**Six-axis collaborative robot arm with wrist camera and gripper**

**Who and why**
- Small workshops and technical colleges order it from our catalogue for machine tending, packing and teaching. They have no robot engineer or safety fence.

**Targets**
- Reach 700 mm from the base axis, tool pointing down, picking from the table the arm stands on.
- Payload 6 kg at the tool flange, gripper included.
- Repeatability ±0.1 mm.
- Every joint 150°/s or faster; the base turns ±220°.
- Arm without gripper at most 25 kg.
- Grips parts up to 90 mm wide; 5-megapixel camera at the wrist.
- Its state shows from all sides.

**Safety**
- ISO 10218-1 and ISO/TS 15066: it stops on touching a person.
- On loss of power it holds its load, and the flange sinks at most 30 mm.
- It can be moved by hand without power.
- No controller fault may override the stop button.
- No cables outside the arm, except at base and tool.

**Surroundings and service**
- Indoors, 0 to 40 °C, IP54.
- A dealer can change a joint with hand tools.

**Must fit**
- Stand: four M10 bolts on a 152 mm circle, two 6 mm dowels on a 156 mm circle.
- Tools: ISO 9409-1-50-4-M6; 24 V, 1 A; serial, digital and analogue signals on M8 sockets.
- Our control box: 48 V, 15 A fuse, about 220 W in usual work, CAN bus, two stop lines, camera coax. It absorbs braking energy.

**Business**
- 1,000 a year; production cost at most €9,000 with camera and gripper.
- We have turning, milling, sheet-metal and printing shops and an assembly hall. Suppliers offer castings, forgings, mouldings, extrusions, rubber, springs, gears, electronics, motors and coatings.

---

**What the arm has to carry**

1. **Link lengths come from the table.** With the tool down, the closed fingertips hang 274 mm below the flange, and the flange 113 mm below the wrist. At 700 mm from the base axis, with the wrist 122.3 mm to the side and its last step of 106 mm pointing outward, the two links must span √(700² − 122.3²) − 106 = 583 mm horizontally. Links of 329 and 311.5 mm then still rise 265 mm above the shoulder, which is 145 mm high. The tips clear the table by 23 mm. Links 20 mm shorter in all would leave them below it.

2. **The shoulder sets the large drive.** At full stretch, with the wrist angled so that the flange is farthest out, and with estimated link masses, gravity gives 9.81 × (8.6 × 0.16 + 3 × 0.52 + 1.6 × 0.64 + 2.3 × 0.73 + 6 × 0.80) ≈ 102 N m. At the wrist, a 5 kg part at the fingertips needs 5 × 9.81 × 0.38 = 19 N m, and about 23 N m with gripper and links.

**Six joints from two drives**

3. **Two sizes, three of each.** One size throughout would put about 2.4 kg more at each wrist joint: 3 × 2.4 × 9.81 × 0.68 = 48 N m more at the shoulder, beyond its drive. Six sizes would split 6,000 joints a year into small lots. The cost aim favours two.

4. **Hollow strain wave reducers, 100:1.** One arc minute of backlash, as in a good planetary gearbox, is already 0.2 mm at 700 mm.
   - J1 to J3: 1.4 N m × 100 × 0.75 = 105 N m rated, 157 N m peak. The reducer bears 108 N m on average.
   - J4 to J6: 0.5 N m motors give 37 N m rated, 54 N m peak.
   - Crossed rollers in the reducer carry each link, so no further output bearing is needed.

5. **The links pass side by side.** The upper arm stands 146 mm beside J1, the forearm 16.3 mm. About 35 mm stays free between the tubes at their widest. In one plane, tubes 100 and 89 mm across would collide long before J3's 155°.

6. **Two absolute encoders per joint.** One sits on the motor shaft. The other is on the output's cable tube, where it also sees the reducer's wind-up. Contact is estimated from motor current: six torque sensors per arm would strain the cost aim.

**Holding the load without power**

7. **A ratchet that slips.** A friction brake would have to be pulled off against its full clamping force. Here a wave spring clamps the large brake disc with 64 N, and the solenoid only withdraws two catch pins. Slip torque is 2 × 0.35 × 64 N × 0.034 m ≈ 1.5 N m, or about 150 N m at the joint, against about 113 N m of gravity, with a 5 kg part at outstretched fingertips. The wrist's clutch slips at 48 N m against 23 N m.

8. **Six teeth, not four.** With four, the motor turns at most 90° before a pin catches, 0.9° at the joint. Added over J2 to J5, the flange sinks about 22 mm. J2's disc then slips until the fall is spent: at 75 % efficiency the 113 N m of point 7 pull like 85, so it slips 0.9° × 85 / (150 − 85) ≈ 1.2°, or 16 mm more; J3 and J4 slip likewise, for about 4 mm. That makes 42 mm, 12 too many. The ratchets' six teeth leave two thirds, 28 mm, but they give the pins less time to rise: at 180°/s a gap passes in about 2 ms instead of 3.5. In that time 8.5 N lift even the bare sliding plate, about 24 g, only 0.7 mm from under a tooth, of the 1.9 mm it should bite. So the joint must be slowed first, say by a relay that shorts the motor's phases when power fails; none is in the model yet. Two things then have to be tested: whether the pins catch when power fails at full speed, and whether the 2 mm left cover their reaction time and any loss of friction at the disc.

9. **A lever suits the small solenoid.** The plate's springs push with 5.1 N when shut and 8.5 N when open. With 42 mm to the plate and 73 mm to the plunger, the solenoid needs 2.9 N to start and 4.9 N to hold. It gives 5 and 20 N.

**One harness through every axis**

10. **A drive board in each joint.** Central drives would send 18 phase wires up through J1. Board to board, ten wires and a coax are enough, through tubes of 17 and 12 mm bore. Free loops share the twist: J6 is worst, with 270° over 225 mm, or 1200°/m, against 1430°/m for the coax.

11. **The stop lines act on hardware.** One blocks the gate drivers and cuts the brake current; the other removes the drivers' supply. The controllers only read them.

**Shells that open where the work is**

12. **Housings, tubes, elbow and base in A356.** A large housing milled from solid would start as more than 5 kg of aluminium. Gravity die casting suits 1,000 arms a year, and a sand core forms the room that runs round the corner into the branch, where a steel core could not be withdrawn. J2 and J3 share a casting, as do J5 and J6. At peak torque the upper arm's waist, 82 mm across with a 3.5 mm wall, sees 157,000 / 16,200 ≈ 10 MPa, so strength does not set the wall.

13. **A slanted cap.** The large housing's rim rises at 23° to clear the branch, and falls on the far side almost to the deck, which leaves the boards open to the hand.

14. **Joints that come off from outside.** Screws from within could not be reached in a closed link. A coupling ring is therefore screwed to the link, and the drive's output flange plugs into it, held by eight radial screws under a rubber seam band. Pilots centre; two dowels in radial slots keep the zero. If the dowels of a large joint carried the peak alone, each would take 157 / (2 × 0.0475) = 1,650 N, or 131 MPa in shear for 4 mm pins.

**The tool end**

15. The end module carries three M8 sockets, a free-drive button and a light ring round its whole circumference. The camera stands on a dowelled neck, so that its calibration survives removal. Camera and gripper are bought: 1,000 a year does not repay developing either.

**Making**

- Cast A356, machined and painted: base, housings, tubes, elbow.
- Turned 6061: coupling rings, output flanges, cable tubes, end module, tool flange. Motor shafts: 7075.
- Milled 6061: camera neck, second fingertips.
- Laser-cut sheet: brake plates, levers, solenoid bridges, ratchets, base cover. Disc and sliding plate are of 42CrMo4, for the blow at their rivets.
- Turned 16MnCr5, case-hardened: guide and catch pins.
- Moulded PC-ABS: caps, trim bands, camera shells. Light ring: PC.
- Extruded 6063: the bridge that leads the large drives' heat into the housing.
- Bought: reducers, motors, solenoids, encoder rings, bearings, springs, seals, sockets, camera, gripper.

**Assembly and service**

1. Bond the stator into the housing; bond and pin the motor shaft to the reducer, add the rotor and insert the unit.
2. Fit output flange and cable tube, then brake, ratchet, encoders and boards. Set each encoder's air gap with a feeler gauge.
3. Build from the base outward: ring, drive with its seam band slipped on, radial screws, band over the screws, next link. From J3 on, the drive comes first and the ring sits on the next piece.
4. Draw in and plug each harness section as its joint goes on.
5. Close the end module; fit caps, base cover and gripper.
6. Calibrate joint zeros, links and camera.

To change a joint, open its cap, unplug the harness, roll the seam bands aside and undo the radial screws. A wrist joint keeps its outgoing harness section, whose plugs do not pass the tube; that is unplugged at the next board.

**Against the brief**

- Reach and picking from the table: met, 700 mm with 23 mm under the tips. A part can be lifted no higher there before it is drawn inward.
- Payload: to be tested. At the flange it takes 102 of 105 N m, with estimated link masses and without the cables. A 5 kg part at the fingertips, pointing outward at full stretch, needs about 113 N m and so allows short moves only. The links must be weighed and J2's load over a work cycle worked out; above its rating it needs a stronger drive.
- Repeatability: to be tested.
- Speed: 180 and 225°/s by rating; with full payload to be tested.
- Base travel: met, ±270°. Limits are in software; there are no hard stops to protect the harness if it fails. They must be added before release, as trailing stops where the travel reaches a full turn.
- Mass: met, 22.1 kg.
- Gripping: met, 105 mm. At 100 N and friction 0.3 it holds 60 N against 49 N for 5 kg, so heavy parts want shaped fingertips. Twice the weight is usual, so the flat pair may lift 3 kg and the controller refuses more until the second pair is entered. That pair comes in the box, milled from 6061, with 6 mm lips that reach under heavier parts; fully open, it still passes a part 105 − 2 × 6 = 93 mm wide. Flat-sided parts must then lie on strips 10 mm high, not on the bare table: the lips are 3 mm thick and sink up to 6 mm as they close under the part. Whether the buyer accepts strips is still to be asked.
- Camera: met, 5 megapixels.
- Visible state: missed on the camera's side, where the 68 mm wide pod hides all but the edges of the 84 mm light ring; met elsewhere. A second state light must go on the pod's outer face, fed through the neck. To be worked out for it are a driver and a plug on the IO board, the run of its wires, and a seat in the shell that keeps IP54.
- Stopping on contact, to both standards: to be tested. Current sensing is coarser than torque sensors. The performance level of the safety functions must be worked out from the circuits.
- Holding: met by calculation. Sinking: to be tested; by point 8 it is 42 × 4 / 6 ≈ 28 mm from standstill plus the pins' reaction time, against 30 mm allowed. The stopping path from full speed has yet to be worked out.
- Moving by hand: met, but awkward. The release knobs lie under the caps; otherwise the brakes must be made to slip, often with 200 N or more at the tool. If the buyer finds that too slow to free someone, the knobs must reach through the caps.
- Stop button: met by circuit layout.
- Cables: met; only the base cable and the tool lead are outside. The bus pair at J4 and J5 bends more tightly than is usual and needs a life test.
- IP54 and 0 to 40 °C: to be tested, with the drives' heating.
- Changing a joint with hand tools: met; recalibration follows.
- Stand, tool flange, tool supply and signals, control box: met, with circles of 152 and 156 mm, ISO 9409-1-50-4-M6, 24 V 1 A on M8, and 48 V with CAN, stop lines and coax. The 220 W is to be tested.
- Cost: not costed; that must be done against the €9,000 before release. Two joint sizes, shared castings and sensing by current serve it.

The second fingertips and the pod's light are not yet in the model that follows. Both hold up the release: the fingertips since a falling part can hurt someone, the light since the brief demands it. So do the relay and the two tests of point 8, since a falling arm can hurt someone too. The hard stops and the costing must also be done before release.

design.py (build123d, millimetres) builds the pieces and their assembly, and ends with product, the parts list, where each made piece names the folder of its shop programs. Its other words: bodies: what moves as one, the first standing still; joins: how the copies of a body hold; joints: a tree, each at 0 in the pose drawn; stops: copies that meet at the end of a range; loops: pins that close a linkage; couples: gears, screws, belts and cables; followers: pushed along until they touch; springs: their two ends; order: each copy with the way it comes from, and how far; show: about six seconds of the product at work; stands: false if it is held, hung or bolted down; mounted: what a wall, door or bench holds; part_of: the larger machine; yearly: how many are made in a year; spec: the ratings, loads, sizes and flows of such a product; drives: what moves each axis; tools: tool points with their payload; harnesses: wires and cables with their ends, holds and runs, cut to length. Part 1 of 4:

FILE: design.py
"""Six-axis collaborative arm, 700 mm reach, 6 kg, with wrist camera and two-finger gripper."""

import functools
import math
from collections import defaultdict, namedtuple
from types import SimpleNamespace as Sizes

from build123d import *


# ---------------------------------------------------------------- Links and pose
SHOULDER_HEIGHT = 145.2
UPPER_ARM = 329
FOREARM = 311.5
SHOULDER_OFFSET = 146  # J1 to the middle of the upper arm
WRIST_OFFSET = 122.3  # J1 to J5
WRIST_STEP = 106  # forearm to J5, and J4 to J6
FLANGE_REACH = 113.2  # J5 to the tool flange
POSE = (90, 12, 27, -38, 48, 0)
TRAVEL = (270, 180, 155, 180, 180, 270)  # each way from the upright pose

# ---------------------------------------------------------------- Fits and small standards
PILOT_PLAY = 0.04  # on the radius
BOND_GAP = 0.025  # on the radius, for retaining compound
CLOSE_PLAY = 0.01  # on the radius, where a seat must run true
FLANGE_PLAY = 0.03  # on the radius, of an output flange in its ring
DRAW = 0.1  # a thread lies this far off its countersink, so that the head draws two faces together
LEAD_IN = 0.5
HEAD_BELOW = 0.25  # a countersunk head lies this far under the face
PITCH = {2: 0.4, 3: 0.5, 4: 0.7, 6: 1, 10: 1.5}  # ISO 261 coarse
CLEARANCE = {3: 3.4, 4: 4.5, 6: 6.6, 10: 11}  # ISO 273 medium
CAP_HEAD = {3: (5.5, 2.5), 4: (7, 3), 6: (10, 5), 10: (16, 8)}  # ISO 4762: head, key
SUNK_HEAD = 2.24  # ISO 10642: head over thread
STANDOFF_AF, STANDOFF_STUD, LONG_STUD = 5.5, 6, 12
SPACER_D, SPACER_L = 6, 3
DOG_D, DOG_L = 2, 1.5  # ISO 4028: point of an M3 set screw
DOWEL_GRIP = 0.012  # ISO 2338 m6, at its upper limit
DOWEL_FLOAT = 0.5  # how much longer than wide a dowel's slot is
RIVET = 0.6  # how far a pin's tail is spread

# ---------------------------------------------------------------- The two sizes of joint
# A joint's z runs from its coupling face to its cap, and its x along the housing's branch.
LARGE = Sizes(
    name="Large", screw=4, r=59, belly_r=61.8, belly_z=86, mouth=17.5, cross=80, length=154,
    cut_z=116.3, cut_slant=23, band_z=125.5, band_slant=19.5, cap_edge=6, cap_screw_r=53, cap_screw_turn=0, cap_screw_length=20,
    ring_t=5.5, collar_r=57,
    land_r=57.5, ring_seal=110,  # seals
    flange_r=53.5, flange_top=17, rim_z=11.2, dowel=(4, 16), ring_bore_r=41.5, pilot_r=43.5, pilot_h=2.5, ring_screw_r=47.5,  # coupling
    ring_screw_length=12, rim_screw_length=10, output_screw_r=38.5, output_screw_length=12,  # its screws
    reducer_r=55, output_r=42.5, output_z=11.5, case_z=21.5, seat_z=52, case_screw_r=51, case_screw_length=40,  # reducer
    spline_r=31.7, hub_r=28, roller=6, rollers=36, input_r=17.5, input_bore_r=14.5, input_top=69, o_ring=58,  # its inside
    stator_r=42.5, stator_z=59, stack=13, winding=5.5, rim=2.2, gap_r=31.5, rotor_bore_r=25.5,  # motor
    shaft_r=15, shaft_bore_r=12.25, flats=28, groove_r=14.3, circlip_t=1.5, dog_screw_length=10,  # motor shaft
    ratchet_z=97.8, ratchet_root_r=19.5, ratchet_tip_r=25.4, tooth=(10, 3), tooth_fillet=1, ratchet_steel="steel C45",  # ratchet
    clutch="Large clutch", clutch_r=18, clutch_strip=0.6, clutch_waves=4,  # its clutch
    tube_r=11, tube_bore_r=8.5, journal_r=10, tube_bearing_r=13.5, tube_bearing_z=87,  # cable tube in a 6704 bearing
    room_r=57.5, deck=85, way_half=20, way_x=47, way_z=67, notch_x=36,  # housing's deck and cable way
    post_r=48, post_foot=5.5, lower_post=20, upper_post=10, pillar=50, board_r=53, board_flat=40, board_eye_r=13, board_slot=(-31, 24),  # boards
    motor_ring_r=21, output_ring_r=19, code_r=17.5, pole=1.5, reader="iC-MU150",  # encoders
    plugs=dict(tube=(7, 22, 0), tube_bus=(-5, 19, 0), branch=(21, 15, 0), branch_bus=(22, 25, 0), motor=(26, -18.5, 270), brake=(-33, -22, 0), video=(23, 38, 0)),  # x, y, turn on the drive board
    solenoid_x=-31, solenoid_r=11, solenoid_h=26, armature_r=5.5, rod_r=1.5, rod_tip=101.5, stroke=5, pull_in=5, holding=20,  # solenoid and its newtons
    bridge_t=2, nose_length=8, setting=3,  # its bridge, and its height over it
)
SMALL = Sizes(
    name="Small", screw=3, r=42, belly_r=45, belly_z=64, mouth=13.5, cross=57, length=120,
    cut_z=87, cut_slant=24, band_z=95.5, band_slant=19.5, cap_edge=5, cap_screw_r=37, cap_screw_turn=60, cap_screw_length=16,
    ring_t=4.5, collar_r=40.5,
    land_r=41, ring_seal=76,  # seals
    flange_r=37.5, flange_top=13, rim_z=8.8, dowel=(3, 12), ring_bore_r=26.5, pilot_r=28.5, pilot_h=2, ring_screw_r=32.5,  # coupling
    ring_screw_length=10, rim_screw_length=8, output_screw_r=27, output_screw_length=10,  # its screws
    reducer_r=40, output_r=30, output_z=10.5, case_z=17, seat_z=41, case_screw_r=37, case_screw_length=30,  # reducer
    spline_r=21.7, hub_r=20.5, roller=4, rollers=36, input_r=12.5, input_bore_r=9.5, input_top=55, o_ring=38,  # its inside
    stator_r=30, stator_z=48, stack=10, winding=4.5, rim=1.8, gap_r=21.5, rotor_bore_r=16.5,  # motor
    shaft_r=11, shaft_bore_r=8.75, flats=20, groove_r=10.5, circlip_t=1.2, dog_screw_length=6,  # motor shaft
    ratchet_z=64, ratchet_root_r=14, ratchet_tip_r=25, tooth=(5, 1.5), tooth_fillet=3, ratchet_steel="spring steel",  # ratchet
    clutch="Clutch", clutch_r=14, clutch_strip=0.35, clutch_waves=3,  # its clutch
    tube_r=8.5, tube_bore_r=6, journal_r=7.5, tube_bearing_r=10.5, tube_bearing_z=55.1,  # cable tube in a 6702 bearing
    room_r=41.2, deck=65, way_half=15, way_x=33.5, way_z=52, notch_x=20,  # housing's deck and cable way
    post_r=36.5, post_foot=0, lower_post=12, upper_post=8, pillar=40, board_r=40.4, board_flat=30, board_eye_r=7.5, board_slot=(-20.5, 13),  # boards
    motor_ring_r=15, output_ring_r=14, code_r=14.5, pole=1.28, reader="iC-MU",  # encoders
    plugs=dict(tube=(3, 21, 0), tube_bus=(3, 12, 0), branch=(16, 13.5, 0), branch_bus=(14.5, 22.5, 0), motor=(19, -8, 90), brake=(-28, -16, 0), video=(22.5, -18.5, 0)),  # x, y, turn on the drive board
    solenoid_x=-24, solenoid_r=6, solenoid_h=26, armature_r=3, rod_r=2, rod_tip=67, stroke=3, pull_in=1.8, holding=3,  # solenoid and its newtons
    bridge_t=3, nose_length=4, setting=0, bridge_post=16,  # its bridge, and its height over it
)
RATIO = 100
CAP_DRAFT = 0.8
SHELL_WALL = 2.2
CAP_NOTCH, CAP_NOTCH_DEPTH, CAP_BOSS = 7, 4.5, 7
CAP_PANEL_INSET, CAP_PANEL_SLOPE, CAP_PANEL_DEPTH = 12, 3.5, 0.6
BAND_WALL, BAND_LIP, BAND_PLAY = 3.75, 2.5, 0.35
GATE_PAD = Sizes(r=1.6, inset=0.6, length=10, turn=12)  # a trim band is gated on this rib in its bore, away from gasket and cap
SEAM_GRIP = 0.02  # the share by which a seam band's bore and lip are under size
SEAM_LIP = Sizes(land=2, gap=0.3, edge=0.4, relief=0.4)  # it runs in grease on a land round the housing's mouth
SEAM_PINCH = 0.25  # on the radius: the lip still presses on its land when the band is stretched over the collar
LAND_SWEEP = 10  # room for the cutter round the land
FLAT_GASKET = Sizes(t=1.5, gap=1, w=3)  # closed-cell foam in the tubes' sockets and over the base cover
O_RING_GROOVE = (2, 1.15)  # width and depth
GASKET_T, GASKET_GAP, GASKET_W = 3, 2, 3.2  # foam, squeezed by a third
RING_SCREWS, RIM_SCREWS, CASE_SCREWS, OUTPUT_SCREWS = 10, 8, 12, 16
AIR_GAP, MAGNET_OVERHANG, SLOTS, POLES = 0.6, 1, 18, 16
BEARING_SECTION, BEARING_W, SEAL_W = 6, 7, 4  # 68 series
O_RING_CORD = 1.5
RATCHET_T, RATCHET_TEETH, RATCHET_PLAY, NUT_T = 2, 6, 0.15, 2
SHIM_T, CLUTCH_GAP, THRUST_T, LINING_T = 0.5, 1.2, 1, 0.8  # slip clutches
TUBE_BEARING_W, TUBE_BEARING_RING = 4, 1  # 67 series
KNOB_R, KNOB_T, KNOB_GAP, KNOB_STEM_R = 4, 2, 1.5, 1  # hand release on a solenoid's plunger
NOSE_D, NOSE_PITCH, NOSE_NUT, BRIDGE_W, BRIDGE_BOSS_R = 8, 0.75, 11, 8, 7.5  # a solenoid's thread and its seat
POLE_H, POLE_CONE, PLUNGER_PLAY = 6, 60, 0.05
PIN_BUSH = (5.5, 6)  # outside and length
BOARD_T, ENCODER_BOARD_T = 1.6, 2
CODE = Sizes(t=1.2, pairs=32, tracks=3.6, play=0.5)  # an encoder ring's magnet: a master track, and inside it a nonius track of one pole pair less
READER_H, READER_GAP = 0.9, 0.4  # the chip that reads both tracks, and its air gap
HUB_T, HUB_SETTING = 3.5, 0.5  # an encoder ring's hub stands off its shoulder, so that a feeler gauge can set the air gap
HUB_SCREW = 4  # length of the M2 set screw of an encoder ring
HEAT_BRIDGE = Sizes(x=(-21, 13), back=-52.5, front=-44, web=-46.5, nose=-21, shelf=4.5, ledge=24, screw_y=-49.5, screw_x=(-14, 6))
HEAT_PAD = Sizes(t=2, gap=1.5, w=14)
TIE_POST = Sizes(shank=2.5, d=5.5, height=5, head=6)
BUNDLE_R = 2.5

# Branches: one that carries the next joint ends in a face, one that carries a tube in a spigot.
SPIGOT_LENGTH, SPIGOT_WALL = 14, 7
SHOULDER_BRANCH = Sizes(joint=LARGE, reach=SHOULDER_OFFSET - LARGE.cross, r=LARGE.r, flare=1.5, bore_r=41, spigot_r=None)
ARM_BRANCH = Sizes(joint=LARGE, reach=72, r=50, flare=8, bore_r=37, spigot_r=44, screws=10, dowel_turn=108)
FOREARM_BRANCH = Sizes(joint=SMALL, reach=54, r=38.5, flare=4, bore_r=26, spigot_r=33, screws=8, dowel_turn=45)
WRIST_BRANCH = Sizes(joint=SMALL, reach=WRIST_STEP - SMALL.cross, r=SMALL.r, flare=1, bore_r=26, spigot_r=None)
ELBOW = Sizes(reach=70, r=44.5, bore_r=32, spigot_r=39, screws=8, dowel_turn=135, drop=SHOULDER_OFFSET - LARGE.cross - (WRIST_OFFSET - WRIST_STEP), flange_t=12)
CAST_WALL = 4
UPPER_TUBE = Sizes(start=ARM_BRANCH, end=ARM_BRANCH, waist_r=41, length=UPPER_ARM - 2 * ARM_BRANCH.reach, slot_turn=0, slot_ends=(0, 1))
FORE_TUBE = Sizes(start=ELBOW, end=FOREARM_BRANCH, waist_r=35.5, length=FOREARM - ELBOW.reach - FOREARM_BRANCH.reach, slot_turn=-90, slot_ends=(1,))
TUBE_SCREW_LENGTH, TUBE_HEAD_BELOW = 10, 0.6
PRY_SLOT = Sizes(length=15, width=4, inset=0.5, depth=3)  # in the rim of a tube
RING_DOWEL_TURN, TUBE_DOWEL_OUT = 108, 2.5  # each pair of dowels fits one way only

# ---------------------------------------------------------------- Brake of the large joints
BRAKE_T, DISC_T = 1.5, 2.5  # sheet of ring and lever; of disc and sliding plate
DISC_STEEL = "alloy steel 42CrMo4"  # as sold, 30 HRC: the rivet seats of disc and sliding plate take the ratchet's blow
DISC_R, DISC_BORE_R, DISC_RECESS, DISC_PLAY = 37.8, 18.5, 3.6, 0.3
FLOOR_BORE_R = 28
WAVE_PRELOAD, WAVE_GAP, WAVE_STRIP, WAVE_BORE_R, WAVE_R = 0.15, 2, 0.5, 32.5, 38.5
LINING_BORE_R = 30
PRELOAD_R, PRELOAD_BORE_R, LUG_R = 43, 28, 4
BRAKE_SPACER_D, BRAKE_SPACER_L = 18, 4
PLATE_R, PLATE_BORE_R, PLATE_LUG_R, PLATE_LIFT, PLATE_FLOAT = 30.5, 24.5, 4, 2.8, 0.3
GUIDE_R, GUIDE_D, GUIDE_PLAY, GUIDE_HEAD = 23, 5.5, 0.4, (7, 0.8)
CATCH_R, CATCH_D, CATCH_H = 23, 5, 3.6
GUIDE_SHANK, CATCH_SHANK = 5, 4
SPRING = Sizes(wire=0.5, outer=7.5, coils=6, free=13)  # four give 8.5 N with the brake open, 5.1 N with it shut
AXLE_X, AXLE_Z, AXLE_D, EYE_R = 42, 96, 3, 3.2
LEVER_HALF, LEVER_BRIDGE, LEVER_ARM, LEVER_PLAY = 27.5, (-37, -27), (-1.2, 2), 0.4
CLIP = Sizes(groove=2.3, outer=6, t=0.6, play=0.6)  # DIN 6799

# ---------------------------------------------------------------- Base
BASE_H = SHOULDER_HEIGHT - LARGE.cross
BASE_R, BASE_RIM = 88, 10
FOOT_CHAMFER = 0.5
BOLT_R, BOLT_SEAT, BOLT_POCKET_R, POCKET_DRAFT = 76, 12, 11.5, 6
BASE_ROOM_R, BASE_CEILING_R, BASE_CEILING = 59.5, 56, 52
COVER_R, COVER_T, COVER_RECESS, COVER_SCREW_R, COVER_SCREWS, COVER_GASKET_R = 69, 1.5, 3.5, 65, 8, 62
BASE_DOWEL_R = 78
BASE_TURN = -65  # the way the cable leaves
GLAND_X, GLAND_Z, GLAND_LENGTH, CABLE_D = 73, 27, 24, 12
GLAND_SEAT, GLAND_SEAL_T = 40, 1.5  # the seat takes a 24 mm socket or ring spanner
EARTH_R, EARTH_TURNS = 48.5, (72, -72)  # protective earth and the cable's screen

# ---------------------------------------------------------------- End module: z toward the tool, x toward the camera
TOOL_Z = FLANGE_REACH - SMALL.cross
MODULE_L, LIGHT_W, LIGHT_WALL, LIGHT_WINDOW = 45, 5, 4, 14
LIGHT_SEAL = Sizes(bore=78.5, cord=1.5, squeezed=1.15, room=2, play=0.1)  # an O-ring in a groove in each face of the light ring
MODULE_SCREW_R, MODULE_SCREWS = 35.5, 6
TOOL_PLATE, TOOL_PILOT = 6, 2
TOOL_BOSS_R, TOOL_SCREW_R, TOOL_RECESS_R, TOOL_RECESS = 31.5, 25, 15.75, 6.2  # ISO 9409-1-50-4-M6
PORT_Z, PORT_SEAT_R = 20, 40.5
SOCKET_TURNS, BUTTON_TURN = (100, 135, 170), -90
SOCKETS = ("Tool socket", "Digital socket", "Tool socket")  # serial, digital, analogue
IO_BOARD_R, IO_POST_R, IO_POST_TURNS, TOOL_POST_H = 27.5, 22, (60, 185, 300), 16
NECK_X, NECK_TOP, NECK_W, NECK_Z, NECK_WAY, NECK_CORNER = 39, 64, 30, 5, 12, 5
NECK_LEAN, NECK_PLAY = 3, 0.2  # the neck's flanks lean like the edges of its window in the moulded shell
POD_X, POD_H, POD_W, POD_CORNER, POD_DOME = 74, 52, 68, 18.5, 17
POD_REAR, POD_SEAM, POD_FRONT, POD_DRAFT, POD_TAPER = -5, 39, 108, 1, 2.2
STRIP_W, STRIP_DEPTH, POD_BUTTON_Z = 14, 0.4, (18, 31)
POD_BOSS = (POD_X + 16, 12)
CAMERA_PLATE_T, CAMERA_POST, CAMERA_POST_Y, CAMERA_SIDE, CAMERA_SCREW_Y = 5, 60, 23.5, 30, 11
LAMP_R, WINDOW_T = 16, 2

# ---------------------------------------------------------------- Gripper: z from the tool flange
COUPLING_T, GRIPPER_FOOT, GRIPPER_SCREW = 12, 6, (26, 8)
GRIPPER_T, GRIPPER_W, GRIPPER_HEAD_W, GRIPPER_L = 42, 62, 84, 156
INNER_PIVOT, OUTER_PIVOT = (14, 148), (34, 134)
LINK_L, LINK_W, LINK_T, LINK_OPEN, LINK_PIN = 65, 11, 22, 45, 5
OPENING, FINGER_TIP, FINGER_T, TIP_W = 105, 255, 32, 16
GRIPPER_WAIST, GRIPPER_SHOULDER, GRIPPER_SEAM = 92, 108, 0.6
GRIPPER_COVER_SCREWS = ((24, 28), (24, 84), (10, 100), (34, 113))  # y, z


def sin(degrees):
    return math.sin(math.radians(degrees))


def cos(degrees):
    return math.cos(math.radians(degrees))


def tan(degrees):
    return math.tan(math.radians(degrees))


X, Y, Z = Vector(1, 0, 0), Vector(0, 1, 0), Vector(0, 0, 1)
UP = (Align.CENTER, Align.CENTER, Align.MIN)
DOWN = (Align.CENTER, Align.CENTER, Align.MAX)

for size in (LARGE, SMALL):  # levels that follow from the stack of parts
    size.stack_top = size.stator_z + size.stack
    size.encoder_z = size.deck + size.post_foot + size.lower_post
    size.board_z = size.encoder_z + ENCODER_BOARD_T + size.upper_post
    size.bridge_z = size.encoder_z if size is LARGE else size.deck + SPACER_L
    size.solenoid_z = size.bridge_z + size.bridge_t + size.setting
    size.ratchet_seat = size.ratchet_z - LINING_T - THRUST_T - CLUTCH_GAP - SHIM_T
    size.circlip_z = size.ratchet_z + RATCHET_T + LINING_T + THRUST_T
    size.groove_z = size.circlip_z - 0.1  # the spring holds the circlip against the groove's far flank
    size.motor_hub_z = size.encoder_z - READER_H - READER_GAP - CODE.t - HUB_T
    size.output_hub_z = size.encoder_z + ENCODER_BOARD_T + READER_H + READER_GAP + CODE.t
    size.shaft_top = size.motor_hub_z + HUB_T - HUB_SETTING
    size.tube_top = size.output_hub_z + HUB_T + HUB_SETTING
    size.master_r = CODE.pairs * size.pole / math.pi
    size.header = (4, size.board_r - 12)  # where the two boards plug together
FLOOR_Z = LARGE.deck - DISC_RECESS
DISC_Z = FLOOR_Z + LINING_T
PRELOAD_Z = LARGE.deck + BRAKE_SPACER_L
PLATE_Z = PRELOAD_Z + BRAKE_T + PLATE_FLOAT
IO_BOARD_Z = MODULE_L - TOOL_PILOT - SPACER_L


# ---------------------------------------------------------------- Sketches, frames and hole patterns
def polar(r, turn, z=0):
    return Vector(r * cos(turn), r * sin(turn), z)


def spaced(count, first=None):
    """Even angles; they straddle the x axis unless the first is given."""
    return [(180 / count if first is None else first) + 360 * k / count for k in range(count)]


def frame(origin, z_dir, x_dir=None):
    return Location(Plane(origin=origin, x_dir=x_dir, z_dir=z_dir))


def slanted(z, angle):
    return Plane(origin=(0, 0, z), x_dir=(cos(angle), 0, sin(angle)), z_dir=(-sin(angle), 0, cos(angle)))


def half_section(*points):
    """The sketch of a round piece, from its (radius, z) corners."""
    with BuildSketch(Plane.XZ) as sketch:
        Polygon(*points, align=None)
    return sketch.sketch


def ring_section(inner, outer, low, high):
    return half_section((inner, low), (outer, low), (outer, high), (inner, high))


def wall_section(outside, inside):
    """The sketch between two contours that both run upward."""
    return half_section(*outside, *inside[::-1])


# places: (mouth, way in). thread: tapped depth. sink: countersink across at the mouth. slots_to: they are slots that point to this place.
Holes = namedtuple("Holes", "name places d depth thread pitch sink reamed slots_to", defaults=(0, 0, 0, False, None))


def axial(r, turns, z, way):
    return [(polar(r, turn, z), Z * way) for turn in turns]


def radial(r, turns, z):
    return [(polar(r, turn, z), -polar(1, turn)) for turn in turns]


def moved(places, plane):
    return [(plane.from_local_coords(at), plane.from_local_coords(way) - plane.origin) for at, way in places]


def tapped(name, places, d, thread, pitch=None):
    pitch = pitch or PITCH[d]
    return Holes(name, places, d, round(thread + 1.6 * pitch, 1), thread, pitch)


def countersunk(name, places, d, depth, below=HEAD_BELOW):
    return Holes(name, places, CLEARANCE[d], depth, sink=SUNK_HEAD * d + 2 * below)


def doweled(name, places, d, length, proud):
    """Dowels that are pressed into one piece at these places, and stand proud into slip holes of another."""
    return Sizes(name=f"Dowel {d}x{length}", proud=proud, tight=Holes(name, places, d, length - proud + 0.5, reamed=True),
                 easy=Holes(name, [(at, -into) for at, into in places], d + 2 * CLOSE_PLAY, proud + 0.5, reamed=True))


def hole_and_slot(holes):
    """For two dowels that locate alone: one stands in a round hole, the other in a slot that points to it and leaves their pitch free."""
    first, second = holes.places
    return holes._replace(places=[first]), holes._replace(places=[second], slots_to=first[0])


def slotted(holes):
    with BuildPart() as slots:
        for at, into in holes.places:
            with BuildSketch(Plane(origin=at, x_dir=at - holes.slots_to, z_dir=into)):
                SlotCenterToCenter(DOWEL_FLOAT, holes.d)
            extrude(amount=holes.depth)
    return slots.solids()


def drilled(*patterns, above=0):
    """What the drills, taps, countersinks and slot mills of these patterns take away."""
    cuts = []
    for holes in patterns:
        if holes.slots_to is not None:
            cuts += slotted(holes)
            continue
        r, core = holes.d / 2, (holes.d - holes.pitch) / 2
        wall = [(holes.sink / 2 + above, -above), (r, holes.sink / 2 - r)] if holes.sink else [(r, -above)]
        if holes.thread:
            wall += [(r, holes.thread), (core, holes.thread)]
        with BuildPart() as tool:
            revolve(half_section((0, -above), *wall, (core, holes.depth), (0, holes.depth + core * tan(31))), Axis.Z)
        cuts += [frame(at, way) * tool.part for at, way in holes.places]
    return cuts


def ring_seat_holes(s, plane):
    """The threads for a coupling ring, in a face whose normal is the plane's z."""
    depth = s.ring_screw_length - s.ring_t + HEAD_BELOW + 1.5 * PITCH[s.screw]
    return tapped("COUPLING RING SCREWS", moved(axial(s.ring_screw_r, spaced(RING_SCREWS), 0, -1), plane), s.screw, round(depth, 1))


def ring_dowels(s):
    """They go through a coupling ring, into the output flange and into the link."""
    d, length = s.dowel
    return doweled("COUPLING DOWELS", axial(s.ring_screw_r, (RING_DOWEL_TURN, -RING_DOWEL_TURN), s.ring_t, -1), d, length, (length - s.ring_t) / 2)


def ring_seat_dowel_holes(s, plane):
    dowels = ring_dowels(s)
    return dowels.easy._replace(places=moved(dowels.tight.places, plane.offset(-s.ring_t)), slots_to=plane.origin)


def ring_seat(s, plane):
    """The pilot bore for a coupling ring."""
    depth = s.pilot_h + LEAD_IN
    with BuildPart() as seat:
        revolve(half_section((0, 0), (s.pilot_r + LEAD_IN, 0), (s.pilot_r, -LEAD_IN), (s.pilot_r, -depth), (0, -depth)), Axis.Z)
    return plane * seat.part


def spigot(b, plane):
    r = b.spigot_r - PILOT_PLAY
    with BuildPart() as plug:
        revolve(half_section((0, 0), (r, 0), (r, SPIGOT_LENGTH - LEAD_IN), (r - LEAD_IN, SPIGOT_LENGTH), (0, SPIGOT_LENGTH)), Axis.Z)
    return plane * plug.part


def spigot_holes(b, plane):
    return tapped("TUBE SCREWS", moved(radial(b.spigot_r, spaced(b.screws), SPIGOT_LENGTH / 2 - DRAW), plane), 4, SPIGOT_WALL + 2)


def spigot_dowels(b, plane):
    return doweled("TUBE DOWELS", moved(axial(b.spigot_r + TUBE_DOWEL_OUT, (b.dowel_turn, -b.dowel_turn), 0, -1), plane), 2.5, 8, 3)


# ---------------------------------------------------------------- Housings
def barrel_r(s, z):
    """A joint swells from its mouth to its belly, and has draft from there to its cap."""
    if z >= s.belly_z:
        return s.belly_r - (z - s.belly_z) * tan(CAP_DRAFT)
    return s.belly_r - (s.belly_r - s.r) * ((s.belly_z - z) / (s.belly_z - s.mouth)) ** 2


def barrel_section(s):
    middle = (s.mouth + s.belly_z) / 2
    with BuildSketch(Plane.XZ) as sketch:
        with BuildLine():
            ThreePointArc((s.r, s.mouth), (barrel_r(s, middle), middle), (s.belly_r, s.belly_z))
            Polyline((s.belly_r, s.belly_z), (barrel_r(s, s.length), s.length), (0, s.length), (0, s.mouth), (s.r, s.mouth))
        make_face()
    return sketch.sketch


def crown_section(s, wall=0, edge=0):
    """The drafted part of the barrel, or the room inside a wall of it."""
    top = s.length - wall
    with BuildSketch(Plane.XZ) as sketch:
        Polygon((0, s.belly_z), (s.belly_r - wall, s.belly_z), (barrel_r(s, top) - wall, top), (0, top), align=None)
        if edge:
            fillet(sketch.vertices().group_by(Axis.Y)[-1].sort_by(Axis.X)[-1], edge)
    return sketch.sketch


def branch_plane(b):
    return Plane(origin=(b.reach, 0, b.joint.cross), x_dir=Z, z_dir=X)


def branch_blend(b, count=32, steps=6, sink=0.3):
    """The branch: lofted from its round end to a saddle, where it runs out into the barrel."""
    s, rings = b.joint, [[] for _ in range(steps + 1)]
    for turn in spaced(count, 90):
        side = cos(turn) ** 2
        r, run_out = b.r + 0.6 * (s.r - b.r + 1) * side, b.flare + (0.3 * s.r - b.flare) * side
        end = Vector(b.reach, b.r * cos(turn), s.cross + b.r * sin(turn))
        z = s.cross + r * sin(turn)
        bearing = math.degrees(math.asin(r * cos(turn) / (barrel_r(s, z) - sink)))
        corner = polar(barrel_r(s, z) - sink, bearing, z)
        z += run_out * sin(turn)
        saddle = polar(barrel_r(s, z) - sink, bearing + math.degrees(run_out * cos(turn) / s.belly_r), z)
        for k, ring in enumerate(rings):
            t = k / steps
            ring.append(end * (1 - t) ** 2 + corner * 2 * t * (1 - t) + saddle * t * t)
    rings.append([Vector(-5, 0.8 * p.Y, p.Z) for p in rings[-1]])
    *flare, root = [Wire([Edge.make_spline(ring, periodic=True, parameters=list(range(count + 1)))]) for ring in rings]
    skin = [*Shell.make_loft(flare).faces(), *Shell.make_loft([flare[-1], root], ruled=True).faces()]
    return Solid(Shell([Face(flare[0]), *skin, Face(root)])).fix()


def housing_room(b, stock=0, past=SPIGOT_LENGTH + 1):
    """The cored room: board space, branch, and the cable way between them."""
    s = b.joint
    with BuildPart() as room:
        with BuildSketch(Plane.YZ):
            with Locations((0, s.cross)):
                Circle(b.bore_r)
        extrude(amount=b.reach + past)
        Cylinder(s.reducer_r + 3.5, s.deck, align=UP, mode=Mode.SUBTRACT)  # wall round reducer and motor
        Cylinder(s.room_r - 0.2, s.deck + stock, align=UP, mode=Mode.SUBTRACT)
        for x, z in ((s.way_x, s.way_z), (s.notch_x, s.stack_top + 1)):
            with Locations((x, 0, z)):
                Box(s.reducer_r + 4 - x, 2 * s.way_half, s.deck + 6 - z, align=(Align.MIN, Align.CENTER, Align.MIN))
        with Locations((0, 0, s.deck + stock)):
            Cylinder(s.room_r, s.length - s.deck + past, align=UP)
        if s is LARGE:  # boss for the cap screw over the cable way
            with BuildSketch(Plane.XY.offset(s.deck + s.pillar + stock)):
                with Locations((s.cap_screw_r + 4, 0)):
                    SlotOverall(17, 9)
            extrude(amount=-11 - stock, mode=Mode.SUBTRACT)
    return room.part


def housing_bores(s):
    """Radius and far end of the bores for reducer, stator and end windings."""
    return [(s.reducer_r + PILOT_PLAY / 2, s.seat_z), (s.stator_r + BOND_GAP, s.stack_top),
            (s.stator_r - s.rim + 1, s.stack_top + s.winding + 1.5 if s is LARGE else s.deck + 2)]


def housing_holes(b):
    s = b.joint
    reach = s.case_screw_length - (s.seat_z - s.case_z) + 1.5 * PITCH[s.screw]
    pillars = [turn for turn in spaced(3, s.cap_screw_turn) if turn]
    posts = axial(s.post_r, spaced(4), s.deck, -1) + axial(s.cap_screw_r, pillars, s.deck, -1)
    if s is LARGE:
        posts += axial(s.cap_screw_r, [0], s.deck + s.pillar, -1) + [(Vector(x, HEAT_BRIDGE.screw_y, s.deck), -Z) for x in HEAT_BRIDGE.screw_x]
    return Sizes(case=tapped("REDUCER SCREWS", axial(s.case_screw_r, spaced(CASE_SCREWS), s.seat_z, 1), s.screw, round(reach, 1)),
                 posts=tapped("STANDOFFS", posts, 3, STANDOFF_STUD + 2),
                 branch=spigot_holes(b, branch_plane(b)) if b.spigot_r else ring_seat_holes(s, branch_plane(b)),
                 dowels=spigot_dowels(b, branch_plane(b)).tight if b.spigot_r else ring_seat_dowel_holes(s, branch_plane(b)))


def housing(b):
    s = b.joint
    with BuildPart() as case:
        revolve(barrel_section(s), Axis.Z)
        add(branch_blend(b))
        split(bisect_by=slanted(s.cut_z, s.cut_slant), keep=Keep.BOTTOM)
        if b.spigot_r:
            add(spigot(b, branch_plane(b)))
        else:
            add(ring_seat(s, branch_plane(b)), mode=Mode.SUBTRACT)
        add(housing_room(b), mode=Mode.SUBTRACT)
        revolve(ring_section(s.land_r, s.land_r + LAND_SWEEP, s.mouth - 1, s.mouth + SEAM_LIP.land), Axis.Z, mode=Mode.SUBTRACT)  # land for the seam band's lip
        (seat, seat_z), (stator, stator_z), (relief, relief_z) = housing_bores(s)
        revolve(half_section((0, s.mouth), (seat + LEAD_IN, s.mouth), (seat, s.mouth + LEAD_IN), (seat, seat_z), (stator + LEAD_IN, seat_z), (stator, seat_z + LEAD_IN),
                             (stator, stator_z), (relief, stator_z), (relief, relief_z), (0, relief_z)), Axis.Z, mode=Mode.SUBTRACT)
        if s is LARGE:  # recess for the brake disc and its lining
            revolve(half_section((0, relief_z), (FLOOR_BORE_R, relief_z), (FLOOR_BORE_R, FLOOR_Z), (DISC_R + DISC_PLAY, FLOOR_Z), (DISC_R + DISC_PLAY, s.deck), (0, s.deck)),
                    Axis.Z, mode=Mode.SUBTRACT)
        add(drilled(*vars(housing_holes(b)).values()), mode=Mode.SUBTRACT)
    return case.part


def make_shoulder_housing():
    return housing(SHOULDER_BRANCH)


def make_arm_housing():
    return housing(ARM_BRANCH)


def make_forearm_housing():
    return housing(FOREARM_BRANCH)


def make_wrist_housing():
    return housing(WRIST_BRANCH)


# ---------------------------------------------------------------- Caps, trim bands, gaskets and seam bands
def cap_notches(s, grow):
    """The notches for the screw heads, or with a wall's growth their backs."""
    with BuildPart() as notches:
        with BuildSketch(Plane.XY.offset(s.length - CAP_NOTCH_DEPTH - grow)):
            with PolarLocations(s.cap_screw_r + 6, 3, s.cap_screw_turn):
                SlotCenterToCenter(12, CAP_NOTCH + 2 * grow)
        extrude(amount=CAP_NOTCH_DEPTH + grow + 1, taper=-3)
    return notches.part


def cap_outside(s):
    panel_r = barrel_r(s, s.length) - CAP_PANEL_INSET
    with BuildPart() as shape:
        revolve(crown_section(s, edge=s.cap_edge), Axis.Z)
        with Locations((0, 0, s.length)):
            Cone(panel_r - CAP_PANEL_SLOPE, panel_r, CAP_PANEL_DEPTH, align=DOWN, mode=Mode.SUBTRACT)
        add(cap_notches(s, 0), mode=Mode.SUBTRACT)
    return shape.part


def cap_inside(s):
    foot, floor = s.deck + s.pillar, s.length - CAP_NOTCH_DEPTH
    with BuildPart() as room:
        revolve(crown_section(s, SHELL_WALL, s.cap_edge - SHELL_WALL), Axis.Z)
        add(cap_notches(s, SHELL_WALL), mode=Mode.SUBTRACT)
        with Locations((0, 0, foot)), PolarLocations(s.cap_screw_r, 3, s.cap_screw_turn):
            Cone(CAP_BOSS / 2 - 0.25, CAP_BOSS / 2, floor - foot, align=UP, mode=Mode.SUBTRACT)
            Cone(CLEARANCE[3] / 2 + 0.15, CLEARANCE[3] / 2, floor - foot, align=UP)
    return room.part


def cap(s):
    with BuildPart() as lid:
        add(cap_outside(s))
        add(cap_inside(s), mode=Mode.SUBTRACT)
        add(band_room(s), mode=Mode.SUBTRACT)
    return lid.part


def band_room(s):
    """The wedge of the barrel's wall that lies under the cap's rim."""
    with BuildPart() as wedge:
        revolve(ring_section(s.cap_screw_r + CAP_BOSS / 2 + 0.3, s.belly_r + 1, s.belly_z - 1, s.length), Axis.Z)
        split(bisect_by=slanted(s.band_z, s.band_slant), keep=Keep.BOTTOM)
    return wedge.part


def band_ceiling(s):
    """The lip stays under the backs of the cap's notches."""
    return s.length - CAP_NOTCH_DEPTH - SHELL_WALL - 0.2


def gate_pad_top(s):
    return polar(barrel_r(s, band_ceiling(s)) - BAND_WALL - GATE_PAD.inset, GATE_PAD.turn, band_ceiling(s))


def gate_pad(s):
    with BuildPart() as pad:
        with Locations(gate_pad_top(s)):
            Cone(GATE_PAD.r - GATE_PAD.length * tan(CAP_DRAFT), GATE_PAD.r, GATE_PAD.length, align=DOWN)
    return pad.part


def band_outside(s):
    with BuildPart() as lip:
        revolve(crown_section(s, SHELL_WALL + BAND_PLAY), Axis.Z)
        split(bisect_by=slanted(s.band_z + BAND_LIP, s.band_slant), keep=Keep.BOTTOM)
        split(bisect_by=Plane.XY.offset(band_ceiling(s)), keep=Keep.BOTTOM)
    with BuildPart() as shape:
        revolve(crown_section(s), Axis.Z)
        split(bisect_by=slanted(s.band_z, s.band_slant), keep=Keep.BOTTOM)
        add([lip.part, gate_pad(s)])
    return shape.part


def band_inside(s):
    with BuildPart() as room:
        revolve(crown_section(s, BAND_WALL), Axis.Z)
        add(gate_pad(s), mode=Mode.SUBTRACT)
    return room.part


def trim_band(s):
    with BuildPart() as band:
        add(band_outside(s))
        add(band_inside(s), mode=Mode.SUBTRACT)
        split(bisect_by=slanted(s.cut_z, s.cut_slant).offset(GASKET_GAP), keep=Keep.TOP)
    return band.part


def gasket_axes(s):
    r = barrel_r(s, s.cut_z) - 0.3
    return r / cos(s.cut_slant), r


def cap_gasket(s):
    long, short = gasket_axes(s)
    with BuildPart() as gasket:
        with BuildSketch():
            Ellipse(long, short)
            Ellipse(long - GASKET_W, short - GASKET_W, mode=Mode.SUBTRACT)
        extrude(amount=GASKET_T)
    return gasket.part


def flat_gasket(r):
    return washer(2 * (r - FLAT_GASKET.w), 2 * r, FLAT_GASKET.t)


def make_upper_arm_gasket():
    return flat_gasket(ARM_BRANCH.spigot_r)


def make_elbow_gasket():
    return flat_gasket(ELBOW.spigot_r)


def make_forearm_gasket():
    return flat_gasket(FOREARM_BRANCH.spigot_r)


def make_base_gasket():
    return flat_gasket(COVER_GASKET_R)


def seam_band_bore(s):
    """It grips the collar and covers the rim screws; its lip bridges the turning seam."""
    seat, lip, top = s.collar_r * (1 - SEAM_GRIP), s.land_r * (1 - SEAM_GRIP) - SEAM_PINCH, s.mouth + SEAM_LIP.land - SEAM_LIP.gap
    return [(seat, s.ring_t), (seat, s.flange_top - 1), (lip + SEAM_LIP.relief, s.flange_top), (lip + SEAM_LIP.relief, s.mouth), (lip, top - SEAM_LIP.edge), (lip, top)]


def seam_band(s):
    bore = seam_band_bore(s)
    with BuildPart() as band:
        revolve(wall_section([(s.r, s.ring_t), (s.r, bore[-1][1])], bore), Axis.Z)
        chamfer(band.edges().filter_by(GeomType.CIRCLE).group_by(SortBy.RADIUS)[-1], 0.3)
    return band.part


# ---------------------------------------------------------------- Tubes and elbow
def tube_arc(t):
    """Centre (radius, z) and radius of a tube's waisted outline."""
    arc = Edge.make_three_point_arc((t.start.r, 0), (t.waist_r, t.length / 2), (t.end.r, t.length))
    return arc.arc_center.X, arc.arc_center.Y, arc.radius


def tube_r(t, z):
    centre_r, centre_z, radius = tube_arc(t)
    return centre_r - math.sqrt(radius**2 - (z - centre_z) ** 2)


def tube_section(t, wall=0, inset=0):
    """All that lies inside the outline, or inside its wall."""
    low, middle, high = [(tube_r(t, z) - wall, z) for z in (inset, t.length / 2, t.length - inset)]
    with BuildSketch(Plane.XZ) as sketch:
        with BuildLine():
            ThreePointArc(low, middle, high)
            Polyline(high, (0, high[1]), (0, low[1]), low)
        make_face()
    return sketch.sketch


def tube_room(t, past=0):
    """The cored room, which narrows at each end to leave metal for the socket."""
    inset = 2 * SPIGOT_LENGTH
    with BuildPart() as room:
        revolve(tube_section(t, CAST_WALL - 0.5, inset), Axis.Z)
        for end, z, way in ((t.start, 0, 1), (t.end, t.length, -1)):
            inner, ledge = z + way * inset, end.spigot_r - FLAT_GASKET.w
            revolve(half_section((0, z - way * past), (ledge, z - way * past), (ledge, z + way * (SPIGOT_LENGTH + 2)),
                                 (tube_r(t, inner) - CAST_WALL + 0.5, inner), (0, inner)), Axis.Z)
    return room.part


def tube_holes(t):
    ends = ((t.start, SPIGOT_LENGTH / 2), (t.end, t.length - SPIGOT_LENGTH / 2))
    return [countersunk("TUBE SCREWS", radial(tube_r(t, z), spaced(end.screws), z), 4, 8, TUBE_HEAD_BELOW) for end, z in ends]


def tube_dowel_holes(t):
    far = Plane(origin=(0, 0, t.length), x_dir=X if t.end.dowel_turn == t.start.dowel_turn else -X, z_dir=-Z)
    return [spigot_dowels(end, plane).easy._replace(slots_to=plane.origin) for end, plane in ((t.start, Plane.XY), (t.end, far))]


def pry_slots(t):
    """The middle of each slot's floor."""
    ends = ((t.start.r, PRY_SLOT.inset), (t.end.r, t.length - PRY_SLOT.inset))
    return [polar(ends[k][0] - PRY_SLOT.depth, t.slot_turn, ends[k][1]) for k in t.slot_ends]


def tube(t):
    with BuildPart() as link:
        revolve(tube_section(t), Axis.Z)
        add(tube_room(t), mode=Mode.SUBTRACT)
        for end, z, way in ((t.start, 0, 1), (t.end, t.length, -1)):
            floor = z + way * (SPIGOT_LENGTH + FLAT_GASKET.gap)
            revolve(half_section((0, z), (end.spigot_r + LEAD_IN, z), (end.spigot_r, z + way * LEAD_IN), (end.spigot_r, floor), (0, floor)), Axis.Z, mode=Mode.SUBTRACT)
        add(drilled(*tube_holes(t), *tube_dowel_holes(t), above=1.5), mode=Mode.SUBTRACT)
        for floor in pry_slots(t):
            with BuildSketch(Plane(origin=floor, x_dir=Z, z_dir=polar(1, t.slot_turn))):
                SlotOverall(PRY_SLOT.length, PRY_SLOT.width, rotation=90)
            extrude(amount=PRY_SLOT.depth + 1, mode=Mode.SUBTRACT)
    return link.part


def make_upper_arm_tube():
    return tube(UPPER_TUBE)


def make_forearm_tube():
    return tube(FORE_TUBE)


ELBOW_END = Plane(origin=(ELBOW.reach, 0, -ELBOW.drop), x_dir=Z, z_dir=X)
ELBOW_HOLES = Sizes(ring=ring_seat_holes(LARGE, Plane.XY), ring_dowels=ring_seat_dowel_holes(LARGE, Plane.XY),
                    spigot=spigot_holes(ELBOW, ELBOW_END), spigot_dowels=spigot_dowels(ELBOW, ELBOW_END).tight)


def elbow_bend(wall=0):
    """The bend from J3's coupling face to the forearm, swept between four guide rings."""
    big, small, drop = LARGE.r - wall, ELBOW.r - wall, ELBOW.drop
    rings = [((big, 0), (-big, 0), big),  # (x, z) inside the bend, (x, z) outside it, half width
             ((big + 1, -2 - wall), (-big, -60), big),
             ((ELBOW.reach - 7 - wall, small - drop), (-6, -drop - small - 12), big),
             ((ELBOW.reach, small - drop), (ELBOW.reach, -drop - small), small)]
    halves = []
    for side in (1, -1):
        net = []
        for (x0, z0), (x1, z1), half in rings:
            centre, across = Vector(x0 + x1, 0, z0 + z1) / 2, Vector(x0 - x1, 0, z0 - z1) * side
            net.append([centre + Y * half, centre + Y * half + across, centre - Y * half + across, centre - Y * half])
        halves.append(Face.make_bezier_surface(net, [[1, 1 / 3, 1 / 3, 1]] * 4))
    ends = [Face(Wire([half.edges().sort_by(axis)[-1] for half in halves])) for axis in (Axis.Z, Axis.X)]
    return Solid(Shell(halves + ends)).fix()


def elbow_room(past=1):
    with BuildPart() as room:
        add(elbow_bend(CAST_WALL))
        split(bisect_by=Plane.XY.offset(-ELBOW.flange_t), keep=Keep.BOTTOM)
        split(bisect_by=ELBOW_END.offset(-6), keep=Keep.BOTTOM)
        revolve(ring_section(0, SHOULDER_BRANCH.bore_r, -ELBOW.flange_t - 1, past), Axis.Z)
        with BuildSketch(ELBOW_END.offset(-7)):
            Circle(ELBOW.bore_r)
        extrude(amount=7 + SPIGOT_LENGTH + past)
    return room.part


def make_elbow():
    with BuildPart() as elbow:
        add(elbow_bend())
        add(spigot(ELBOW, ELBOW_END))
        add([elbow_room(), ring_seat(LARGE, Plane.XY)], mode=Mode.SUBTRACT)
        add(drilled(*vars(ELBOW_HOLES).values()), mode=Mode.SUBTRACT)
    return elbow.part


# ---------------------------------------------------------------- Base
BASE_HOLES = Sizes(
    ring=ring_seat_holes(LARGE, Plane.XY.offset(BASE_H)),
    ring_dowels=ring_seat_dowel_holes(LARGE, Plane.XY.offset(BASE_H)),
    bolts=Holes("MOUNTING BOLTS", axial(BOLT_R, spaced(4), 0, 1), CLEARANCE[10], BOLT_SEAT + 2),
    dowels=Holes("MOUNTING DOWELS", axial(BASE_DOWEL_R, (90, 270), 0, 1), 6, 8, reamed=True),
    cover=tapped("COVER SCREWS", axial(COVER_SCREW_R, spaced(COVER_SCREWS), COVER_RECESS, 1), 3, 7.5),
    earth=tapped("EARTH SCREWS", axial(EARTH_R, EARTH_TURNS, BASE_CEILING, 1), 4, 8.5),
    gland=tapped("GLAND", radial(GLAND_X, [0], GLAND_Z), 20, 21, 1.5),
)


def base_outside():
    with BuildPart() as shape:
        with BuildSketch(Plane.XZ):
            with BuildLine():
                rim, neck = (BASE_R - 0.5, BASE_RIM), (LARGE.r + 0.2, BASE_H - 2)
                Polyline(neck, (LARGE.r, BASE_H), (0, BASE_H), (0, 0), (BASE_R, 0), rim)
                SagittaArc(rim, neck, -2)
            make_face()
        revolve(axis=Axis.Z)
        for turn in spaced(4):  # scallops for the mounting bolts
            rings = []
            for z in (BOLT_SEAT, BASE_H):
                grow = (z - BOLT_SEAT) * tan(POCKET_DRAFT)
                with BuildSketch(Plane(origin=polar(BOLT_R + 10 + grow / 2, turn, z), x_dir=polar(1, turn), z_dir=Z), mode=Mode.PRIVATE) as ring:
                    SlotCenterToCenter(20, 2 * (BOLT_POCKET_R + grow))
                rings.append(ring.sketch)
            loft(rings, mode=Mode.SUBTRACT)
    return shape.part


def base_room():
    bore = SHOULDER_BRANCH.bore_r
    return half_section((0, -2), (BASE_ROOM_R, -2), (BASE_CEILING_R, BASE_CEILING - 2), (BASE_CEILING_R - 2, BASE_CEILING),
                        (bore + 1, BASE_CEILING), (bore, BASE_H + 2), (0, BASE_H + 2))


def make_base():
    with BuildPart() as base:
        add(base_outside())
        chamfer(base.edges().sort_by(Axis.Z)[0], FOOT_CHAMFER)
        revolve(base_room(), Axis.Z, mode=Mode.SUBTRACT)
        Cylinder(COVER_R + 0.3, COVER_RECESS, align=UP, mode=Mode.SUBTRACT)
        Cylinder(COVER_GASKET_R, COVER_RECESS + FLAT_GASKET.gap, align=UP, mode=Mode.SUBTRACT)
        add(ring_seat(LARGE, Plane.XY.offset(BASE_H)), mode=Mode.SUBTRACT)
        with Locations(frame((GLAND_X, 0, GLAND_Z), X)):
            Cylinder(GLAND_SEAT / 2, BASE_R, align=UP, mode=Mode.SUBTRACT)
        add(drilled(*vars(BASE_HOLES).values()), mode=Mode.SUBTRACT)
    return base.part


def make_base_cover():
    with BuildPart() as cover:
        with BuildSketch():
            Circle(COVER_R)
            with PolarLocations(COVER_SCREW_R, COVER_SCREWS, 180 / COVER_SCREWS):
                Circle(CLEARANCE[3] / 2, mode=Mode.SUBTRACT)
        extrude(amount=COVER_T)
    return cover.part


def make_cable_gland():
    with BuildPart() as gland:
        Cylinder(10, 10, align=DOWN)
        Cylinder(10.5, GLAND_LENGTH, align=UP)
        fillet(gland.edges().sort_by(Axis.Z)[-1], 4)
        for z, height in ((0, 5), (9, 9)):
            with BuildSketch(Plane.XY.offset(z)):
                RegularPolygon(12, 6, major_radius=False)
            extrude(amount=height)
        Hole(CABLE_D / 2)
    return gland.part

# ---------------------------------------------------------------- Coupling, flange and shafts
# The pilot alone centres a coupling or a tube. Two dowels keep its zero: they stand in radial slots, which leave their pitch free.
# The rim screws draw the flange down on the ring's face and the collar tight round the flange, and share the torque with the dowels.
# The output is a ring and a flange that plugs into it, so that a joint comes off by its rim screws alone
def coupling_ring_contours(s):
    pilot = s.pilot_r - PILOT_PLAY
    outside = [(pilot - LEAD_IN, -s.pilot_h), (pilot, LEAD_IN - s.pilot_h), (pilot, 0), (s.r - 0.3, 0), (s.r, 0.3), (s.r, s.ring_t - 0.3),
               (s.r - 0.3, s.ring_t), (s.collar_r, s.ring_t), (s.collar_r, s.flange_top - 0.3), (s.collar_r - 0.3, s.flange_top)]
    inside = [(s.ring_bore_r, -s.pilot_h), (s.ring_bore_r, s.ring_t), (s.flange_r, s.ring_t), (s.flange_r, s.flange_top - LEAD_IN), (s.flange_r + LEAD_IN, s.flange_top)]
    return outside, inside


def coupling_ring_holes(s):
    return Sizes(face=countersunk("RING SCREWS", axial(s.ring_screw_r, spaced(RING_SCREWS), s.ring_t, -1), s.screw, s.ring_t + 1),
                 rim=countersunk("RIM SCREWS", radial(s.collar_r, spaced(RIM_SCREWS, 0), s.rim_z), s.screw, 4),
                 dowels=ring_dowels(s).tight._replace(depth=s.ring_t + 1))


def ring_seal_r(s):
    return (s.ring_seal + O_RING_CORD) / 2


def coupling_ring(s):
    width, depth = O_RING_GROOVE
    with BuildPart() as ring:
        revolve(wall_section(*coupling_ring_contours(s)), Axis.Z)
        revolve(ring_section(ring_seal_r(s) - width / 2, ring_seal_r(s) + width / 2, 0, depth), Axis.Z, mode=Mode.SUBTRACT)
        add(drilled(*vars(coupling_ring_holes(s)).values()), mode=Mode.SUBTRACT)
    return ring.part


def output_flange_contours(s):
    r, bore, recess = s.flange_r - FLANGE_PLAY, s.journal_r + CLOSE_PLAY, s.output_r + PILOT_PLAY / 2
    outside = [(r - LEAD_IN, s.ring_t), (r, s.ring_t + LEAD_IN), (r, s.flange_top - LEAD_IN), (r - LEAD_IN, s.flange_top)]
    inside = [(bore, s.ring_t), (bore, s.output_z - 0.3), (bore + 0.3, s.output_z), (recess, s.output_z), (recess, s.flange_top - LEAD_IN), (recess + LEAD_IN, s.flange_top)]
    return outside, inside


def output_flange_holes(s):
    reach = s.rim_screw_length + HEAD_BELOW - (s.collar_r - s.flange_r) + 1.5 * PITCH[s.screw]
    return Sizes(face=countersunk("OUTPUT SCREWS", axial(s.output_screw_r, spaced(OUTPUT_SCREWS), s.ring_t, 1), s.screw, s.output_z - s.ring_t + 1),
                 rim=tapped("RIM SCREWS", radial(s.flange_r, spaced(RIM_SCREWS, 0), s.rim_z + DRAW), s.screw, round(reach, 1)),
                 dowels=ring_dowels(s).easy._replace(slots_to=Z * s.ring_t))


def output_flange(s):
    with BuildPart() as flange:
        revolve(wall_section(*output_flange_contours(s)), Axis.Z)
        add(drilled(*vars(output_flange_holes(s)).values()), mode=Mode.SUBTRACT)
    return flange.part


def cable_tube_contours(s):
    """Flange seat, journal for the bearing in the motor shaft, and the encoder ring's seat."""
    seat, journal, end = s.journal_r, s.journal_r - CLOSE_PLAY, s.journal_r - 0.5 - CLOSE_PLAY
    neck, shoulder = s.tube_bearing_z - 2, s.output_hub_z - HUB_SETTING
    outside = [(seat - 0.3, s.ring_t), (seat, s.ring_t + 0.3), (seat, s.output_z), (s.tube_r, s.output_z), (s.tube_r, neck), (journal, neck + 1),
               (journal, shoulder), (end, shoulder), (end, s.tube_top - 0.3), (end - 0.3, s.tube_top)]
    inside = [(s.tube_bore_r + 0.8, s.ring_t), (s.tube_bore_r, s.ring_t + 2), (s.tube_bore_r, s.tube_top - 1), (s.tube_bore_r + 0.4, s.tube_top)]
    return outside, inside


def cable_tube(s):
    with BuildPart() as liner:
        revolve(wall_section(*cable_tube_contours(s)), Axis.Z)
    return liner.part


def motor_shaft_contours(s):
    start, low, high = s.seat_z + 0.5, s.stator_z - MAGNET_OVERHANG, s.stack_top + MAGNET_OVERHANG
    seat, collar, journal = s.rotor_bore_r - BOND_GAP, s.rotor_bore_r + 1.5, s.shaft_r - PILOT_PLAY
    end, shoulder, socket = s.shaft_r - 0.5 - CLOSE_PLAY, s.motor_hub_z - HUB_SETTING, s.input_r + CLOSE_PLAY
    bearing, stop = s.tube_bearing_r + CLOSE_PLAY, s.tube_bearing_z + TUBE_BEARING_W
    outside = [(collar, start), (collar, low), (seat, low), (seat, high - LEAD_IN), (seat - LEAD_IN, high), (s.shaft_r + 2, high), (s.shaft_r + 2, s.ratchet_seat),
               (journal, s.ratchet_seat), (journal, shoulder), (end, shoulder), (end, s.shaft_top - 0.3), (end - 0.3, s.shaft_top)]
    inside = [(socket + LEAD_IN, start), (socket, start + LEAD_IN), (socket, s.input_top), (bearing + 0.3, s.input_top), (bearing, s.tube_bearing_z + 0.2),
              (bearing, stop), (s.shaft_bore_r, stop), (s.shaft_bore_r, s.shaft_top)]
    return outside, inside


def motor_shaft_holes(s):
    (collar, start), (_, top), *_ = motor_shaft_contours(s)[0]
    return tapped("DOG SCREWS", radial(collar, (0, 180), (start + top) / 2), 3, collar - s.input_r + 2)


def motor_shaft(s):
    with BuildPart() as shaft:
        revolve(wall_section(*motor_shaft_contours(s)), Axis.Z)
        revolve(ring_section(s.groove_r, s.shaft_r, s.groove_z, s.circlip_z + s.circlip_t), Axis.Z, mode=Mode.SUBTRACT)  # DIN 471
        with Locations((0, 0, s.ratchet_seat + SHIM_T)), GridLocations(s.flats + 5, 0, 2, 1):  # flats for the clutch washers and the encoder ring's screw
            Box(5, 3 * s.shaft_r, s.shaft_top - s.ratchet_seat, align=UP, mode=Mode.SUBTRACT)
        add(drilled(motor_shaft_holes(s)), mode=Mode.SUBTRACT)
    return shaft.part


def tube_bearing(s):
    """The outer ring, with its shields."""
    shield = s.tube_bearing_r - TUBE_BEARING_RING
    with BuildPart() as ring:
        revolve(ring_section(shield, s.tube_bearing_r, 0, TUBE_BEARING_W), Axis.Z)
        revolve(ring_section(s.journal_r + TUBE_BEARING_RING + 0.05, shield, 0.3, TUBE_BEARING_W - 0.3), Axis.Z)
    return ring.part


def tube_bearing_race(s):
    with BuildPart() as ring:
        revolve(ring_section(s.journal_r, s.journal_r + TUBE_BEARING_RING, 0, TUBE_BEARING_W), Axis.Z)
        chamfer(ring.edges().filter_by(GeomType.CIRCLE).group_by(SortBy.RADIUS)[0], 0.3)
    return ring.part


# ---------------------------------------------------------------- Strain wave reducer, bought
# Its teeth and output seal are left off, and each ball bearing is one ring
def race(s):
    """Radius and height of the crossed rollers' path, and half the diagonal of their groove."""
    return s.output_r + 0.75, (s.case_z + s.seat_z) / 2 - 2, 0.75 * s.roller


def reducer_case(s):
    (r, z, half), inner, seat = race(s), s.output_r + 1.5, s.input_r + BEARING_SECTION
    cover, hub = s.seat_z - 4, s.seat_z - BEARING_W - SEAL_W - 1
    with BuildPart() as case:
        revolve(half_section((inner, s.case_z), (s.reducer_r, s.case_z), (s.reducer_r, s.seat_z - LEAD_IN), (s.reducer_r - LEAD_IN, s.seat_z), (seat, s.seat_z), (seat, hub),
                             (s.hub_r, hub), (s.hub_r, cover), (inner, cover), (inner, z + half - 0.75), (r + half, z), (inner, z - half + 0.75)), Axis.Z)
        with PolarLocations(s.case_screw_r, CASE_SCREWS, 180 / CASE_SCREWS):
            Hole(CLEARANCE[s.screw] / 2, s.seat_z + 1)
    return case.part


def reducer_output_holes(s):
    return tapped("OUTPUT", axial(s.output_screw_r, spaced(OUTPUT_SCREWS), s.output_z, 1), s.screw, s.output_screw_length - s.output_z + s.ring_t + 1.5)


def reducer_output(s):
    (r, z, half), seat, web = race(s), s.input_r + BEARING_SECTION, s.output_z + BEARING_W + 1.5
    groove = (s.o_ring + O_RING_CORD) / 2
    with BuildPart() as spline:
        revolve(half_section((seat, s.output_z), (s.output_r - LEAD_IN, s.output_z), (s.output_r, s.output_z + LEAD_IN), (s.output_r, z - half + 0.75), (r - half, z),
                             (s.output_r, z + half - 0.75), (s.output_r, s.seat_z - 7), (s.spline_r + 0.2, s.seat_z - 7), (s.spline_r + 0.2, web), (seat, web)), Axis.Z)
        revolve(ring_section(groove - 1, groove + 1, s.output_z, s.output_z + 0.8 * O_RING_CORD), Axis.Z, mode=Mode.SUBTRACT)
        add(drilled(reducer_output_holes(s)), mode=Mode.SUBTRACT)
    return spline.part


def flexspline(s):
    low, top, brim = s.output_z + BEARING_W + 2.5, s.seat_z - 5, s.output_r + 1.5
    with BuildPart() as hat:
        revolve(half_section((s.spline_r - 0.6, low), (s.spline_r, low), (s.spline_r, top - 0.6), (brim, top - 0.6), (brim, top), (s.spline_r - 0.6, top)), Axis.Z)
    return hat.part


def wave_generator(s):
    low, high, cam = s.output_z + BEARING_W + 3, s.seat_z - BEARING_W - SEAL_W - 3, s.spline_r - 0.7
    with BuildPart() as shaft:
        revolve(ring_section(0, s.input_r, s.output_z + 1, s.input_top), Axis.Z)
        chamfer(shaft.edges().sort_by(Axis.Z)[-1], LEAD_IN)
        with BuildSketch(Plane.XY.offset(low)):
            Ellipse(cam, cam - 0.6)
        extrude(amount=high - low)
        Hole(s.input_bore_r, s.input_top + 1)
        with Locations([frame(at, into) for at, into in motor_shaft_holes(s).places]):  # cross holes for the dog screws
            Cylinder(DOG_D / 2 + CLOSE_PLAY, s.input_r, align=UP, mode=Mode.SUBTRACT)
    return shaft.part


def crossed_rollers(s):
    r, z, _ = race(s)
    with BuildPart() as cage:
        revolve(ring_section(r - 0.4, r + 0.4, z - 0.4, z + 0.4), Axis.Z)
        with Locations([frame(polar(r, turn, z), polar(1, turn, (-1) ** k)) for k, turn in enumerate(spaced(s.rollers))]):
            Cylinder(s.roller / 2, s.roller - 0.3)
    return cage.part
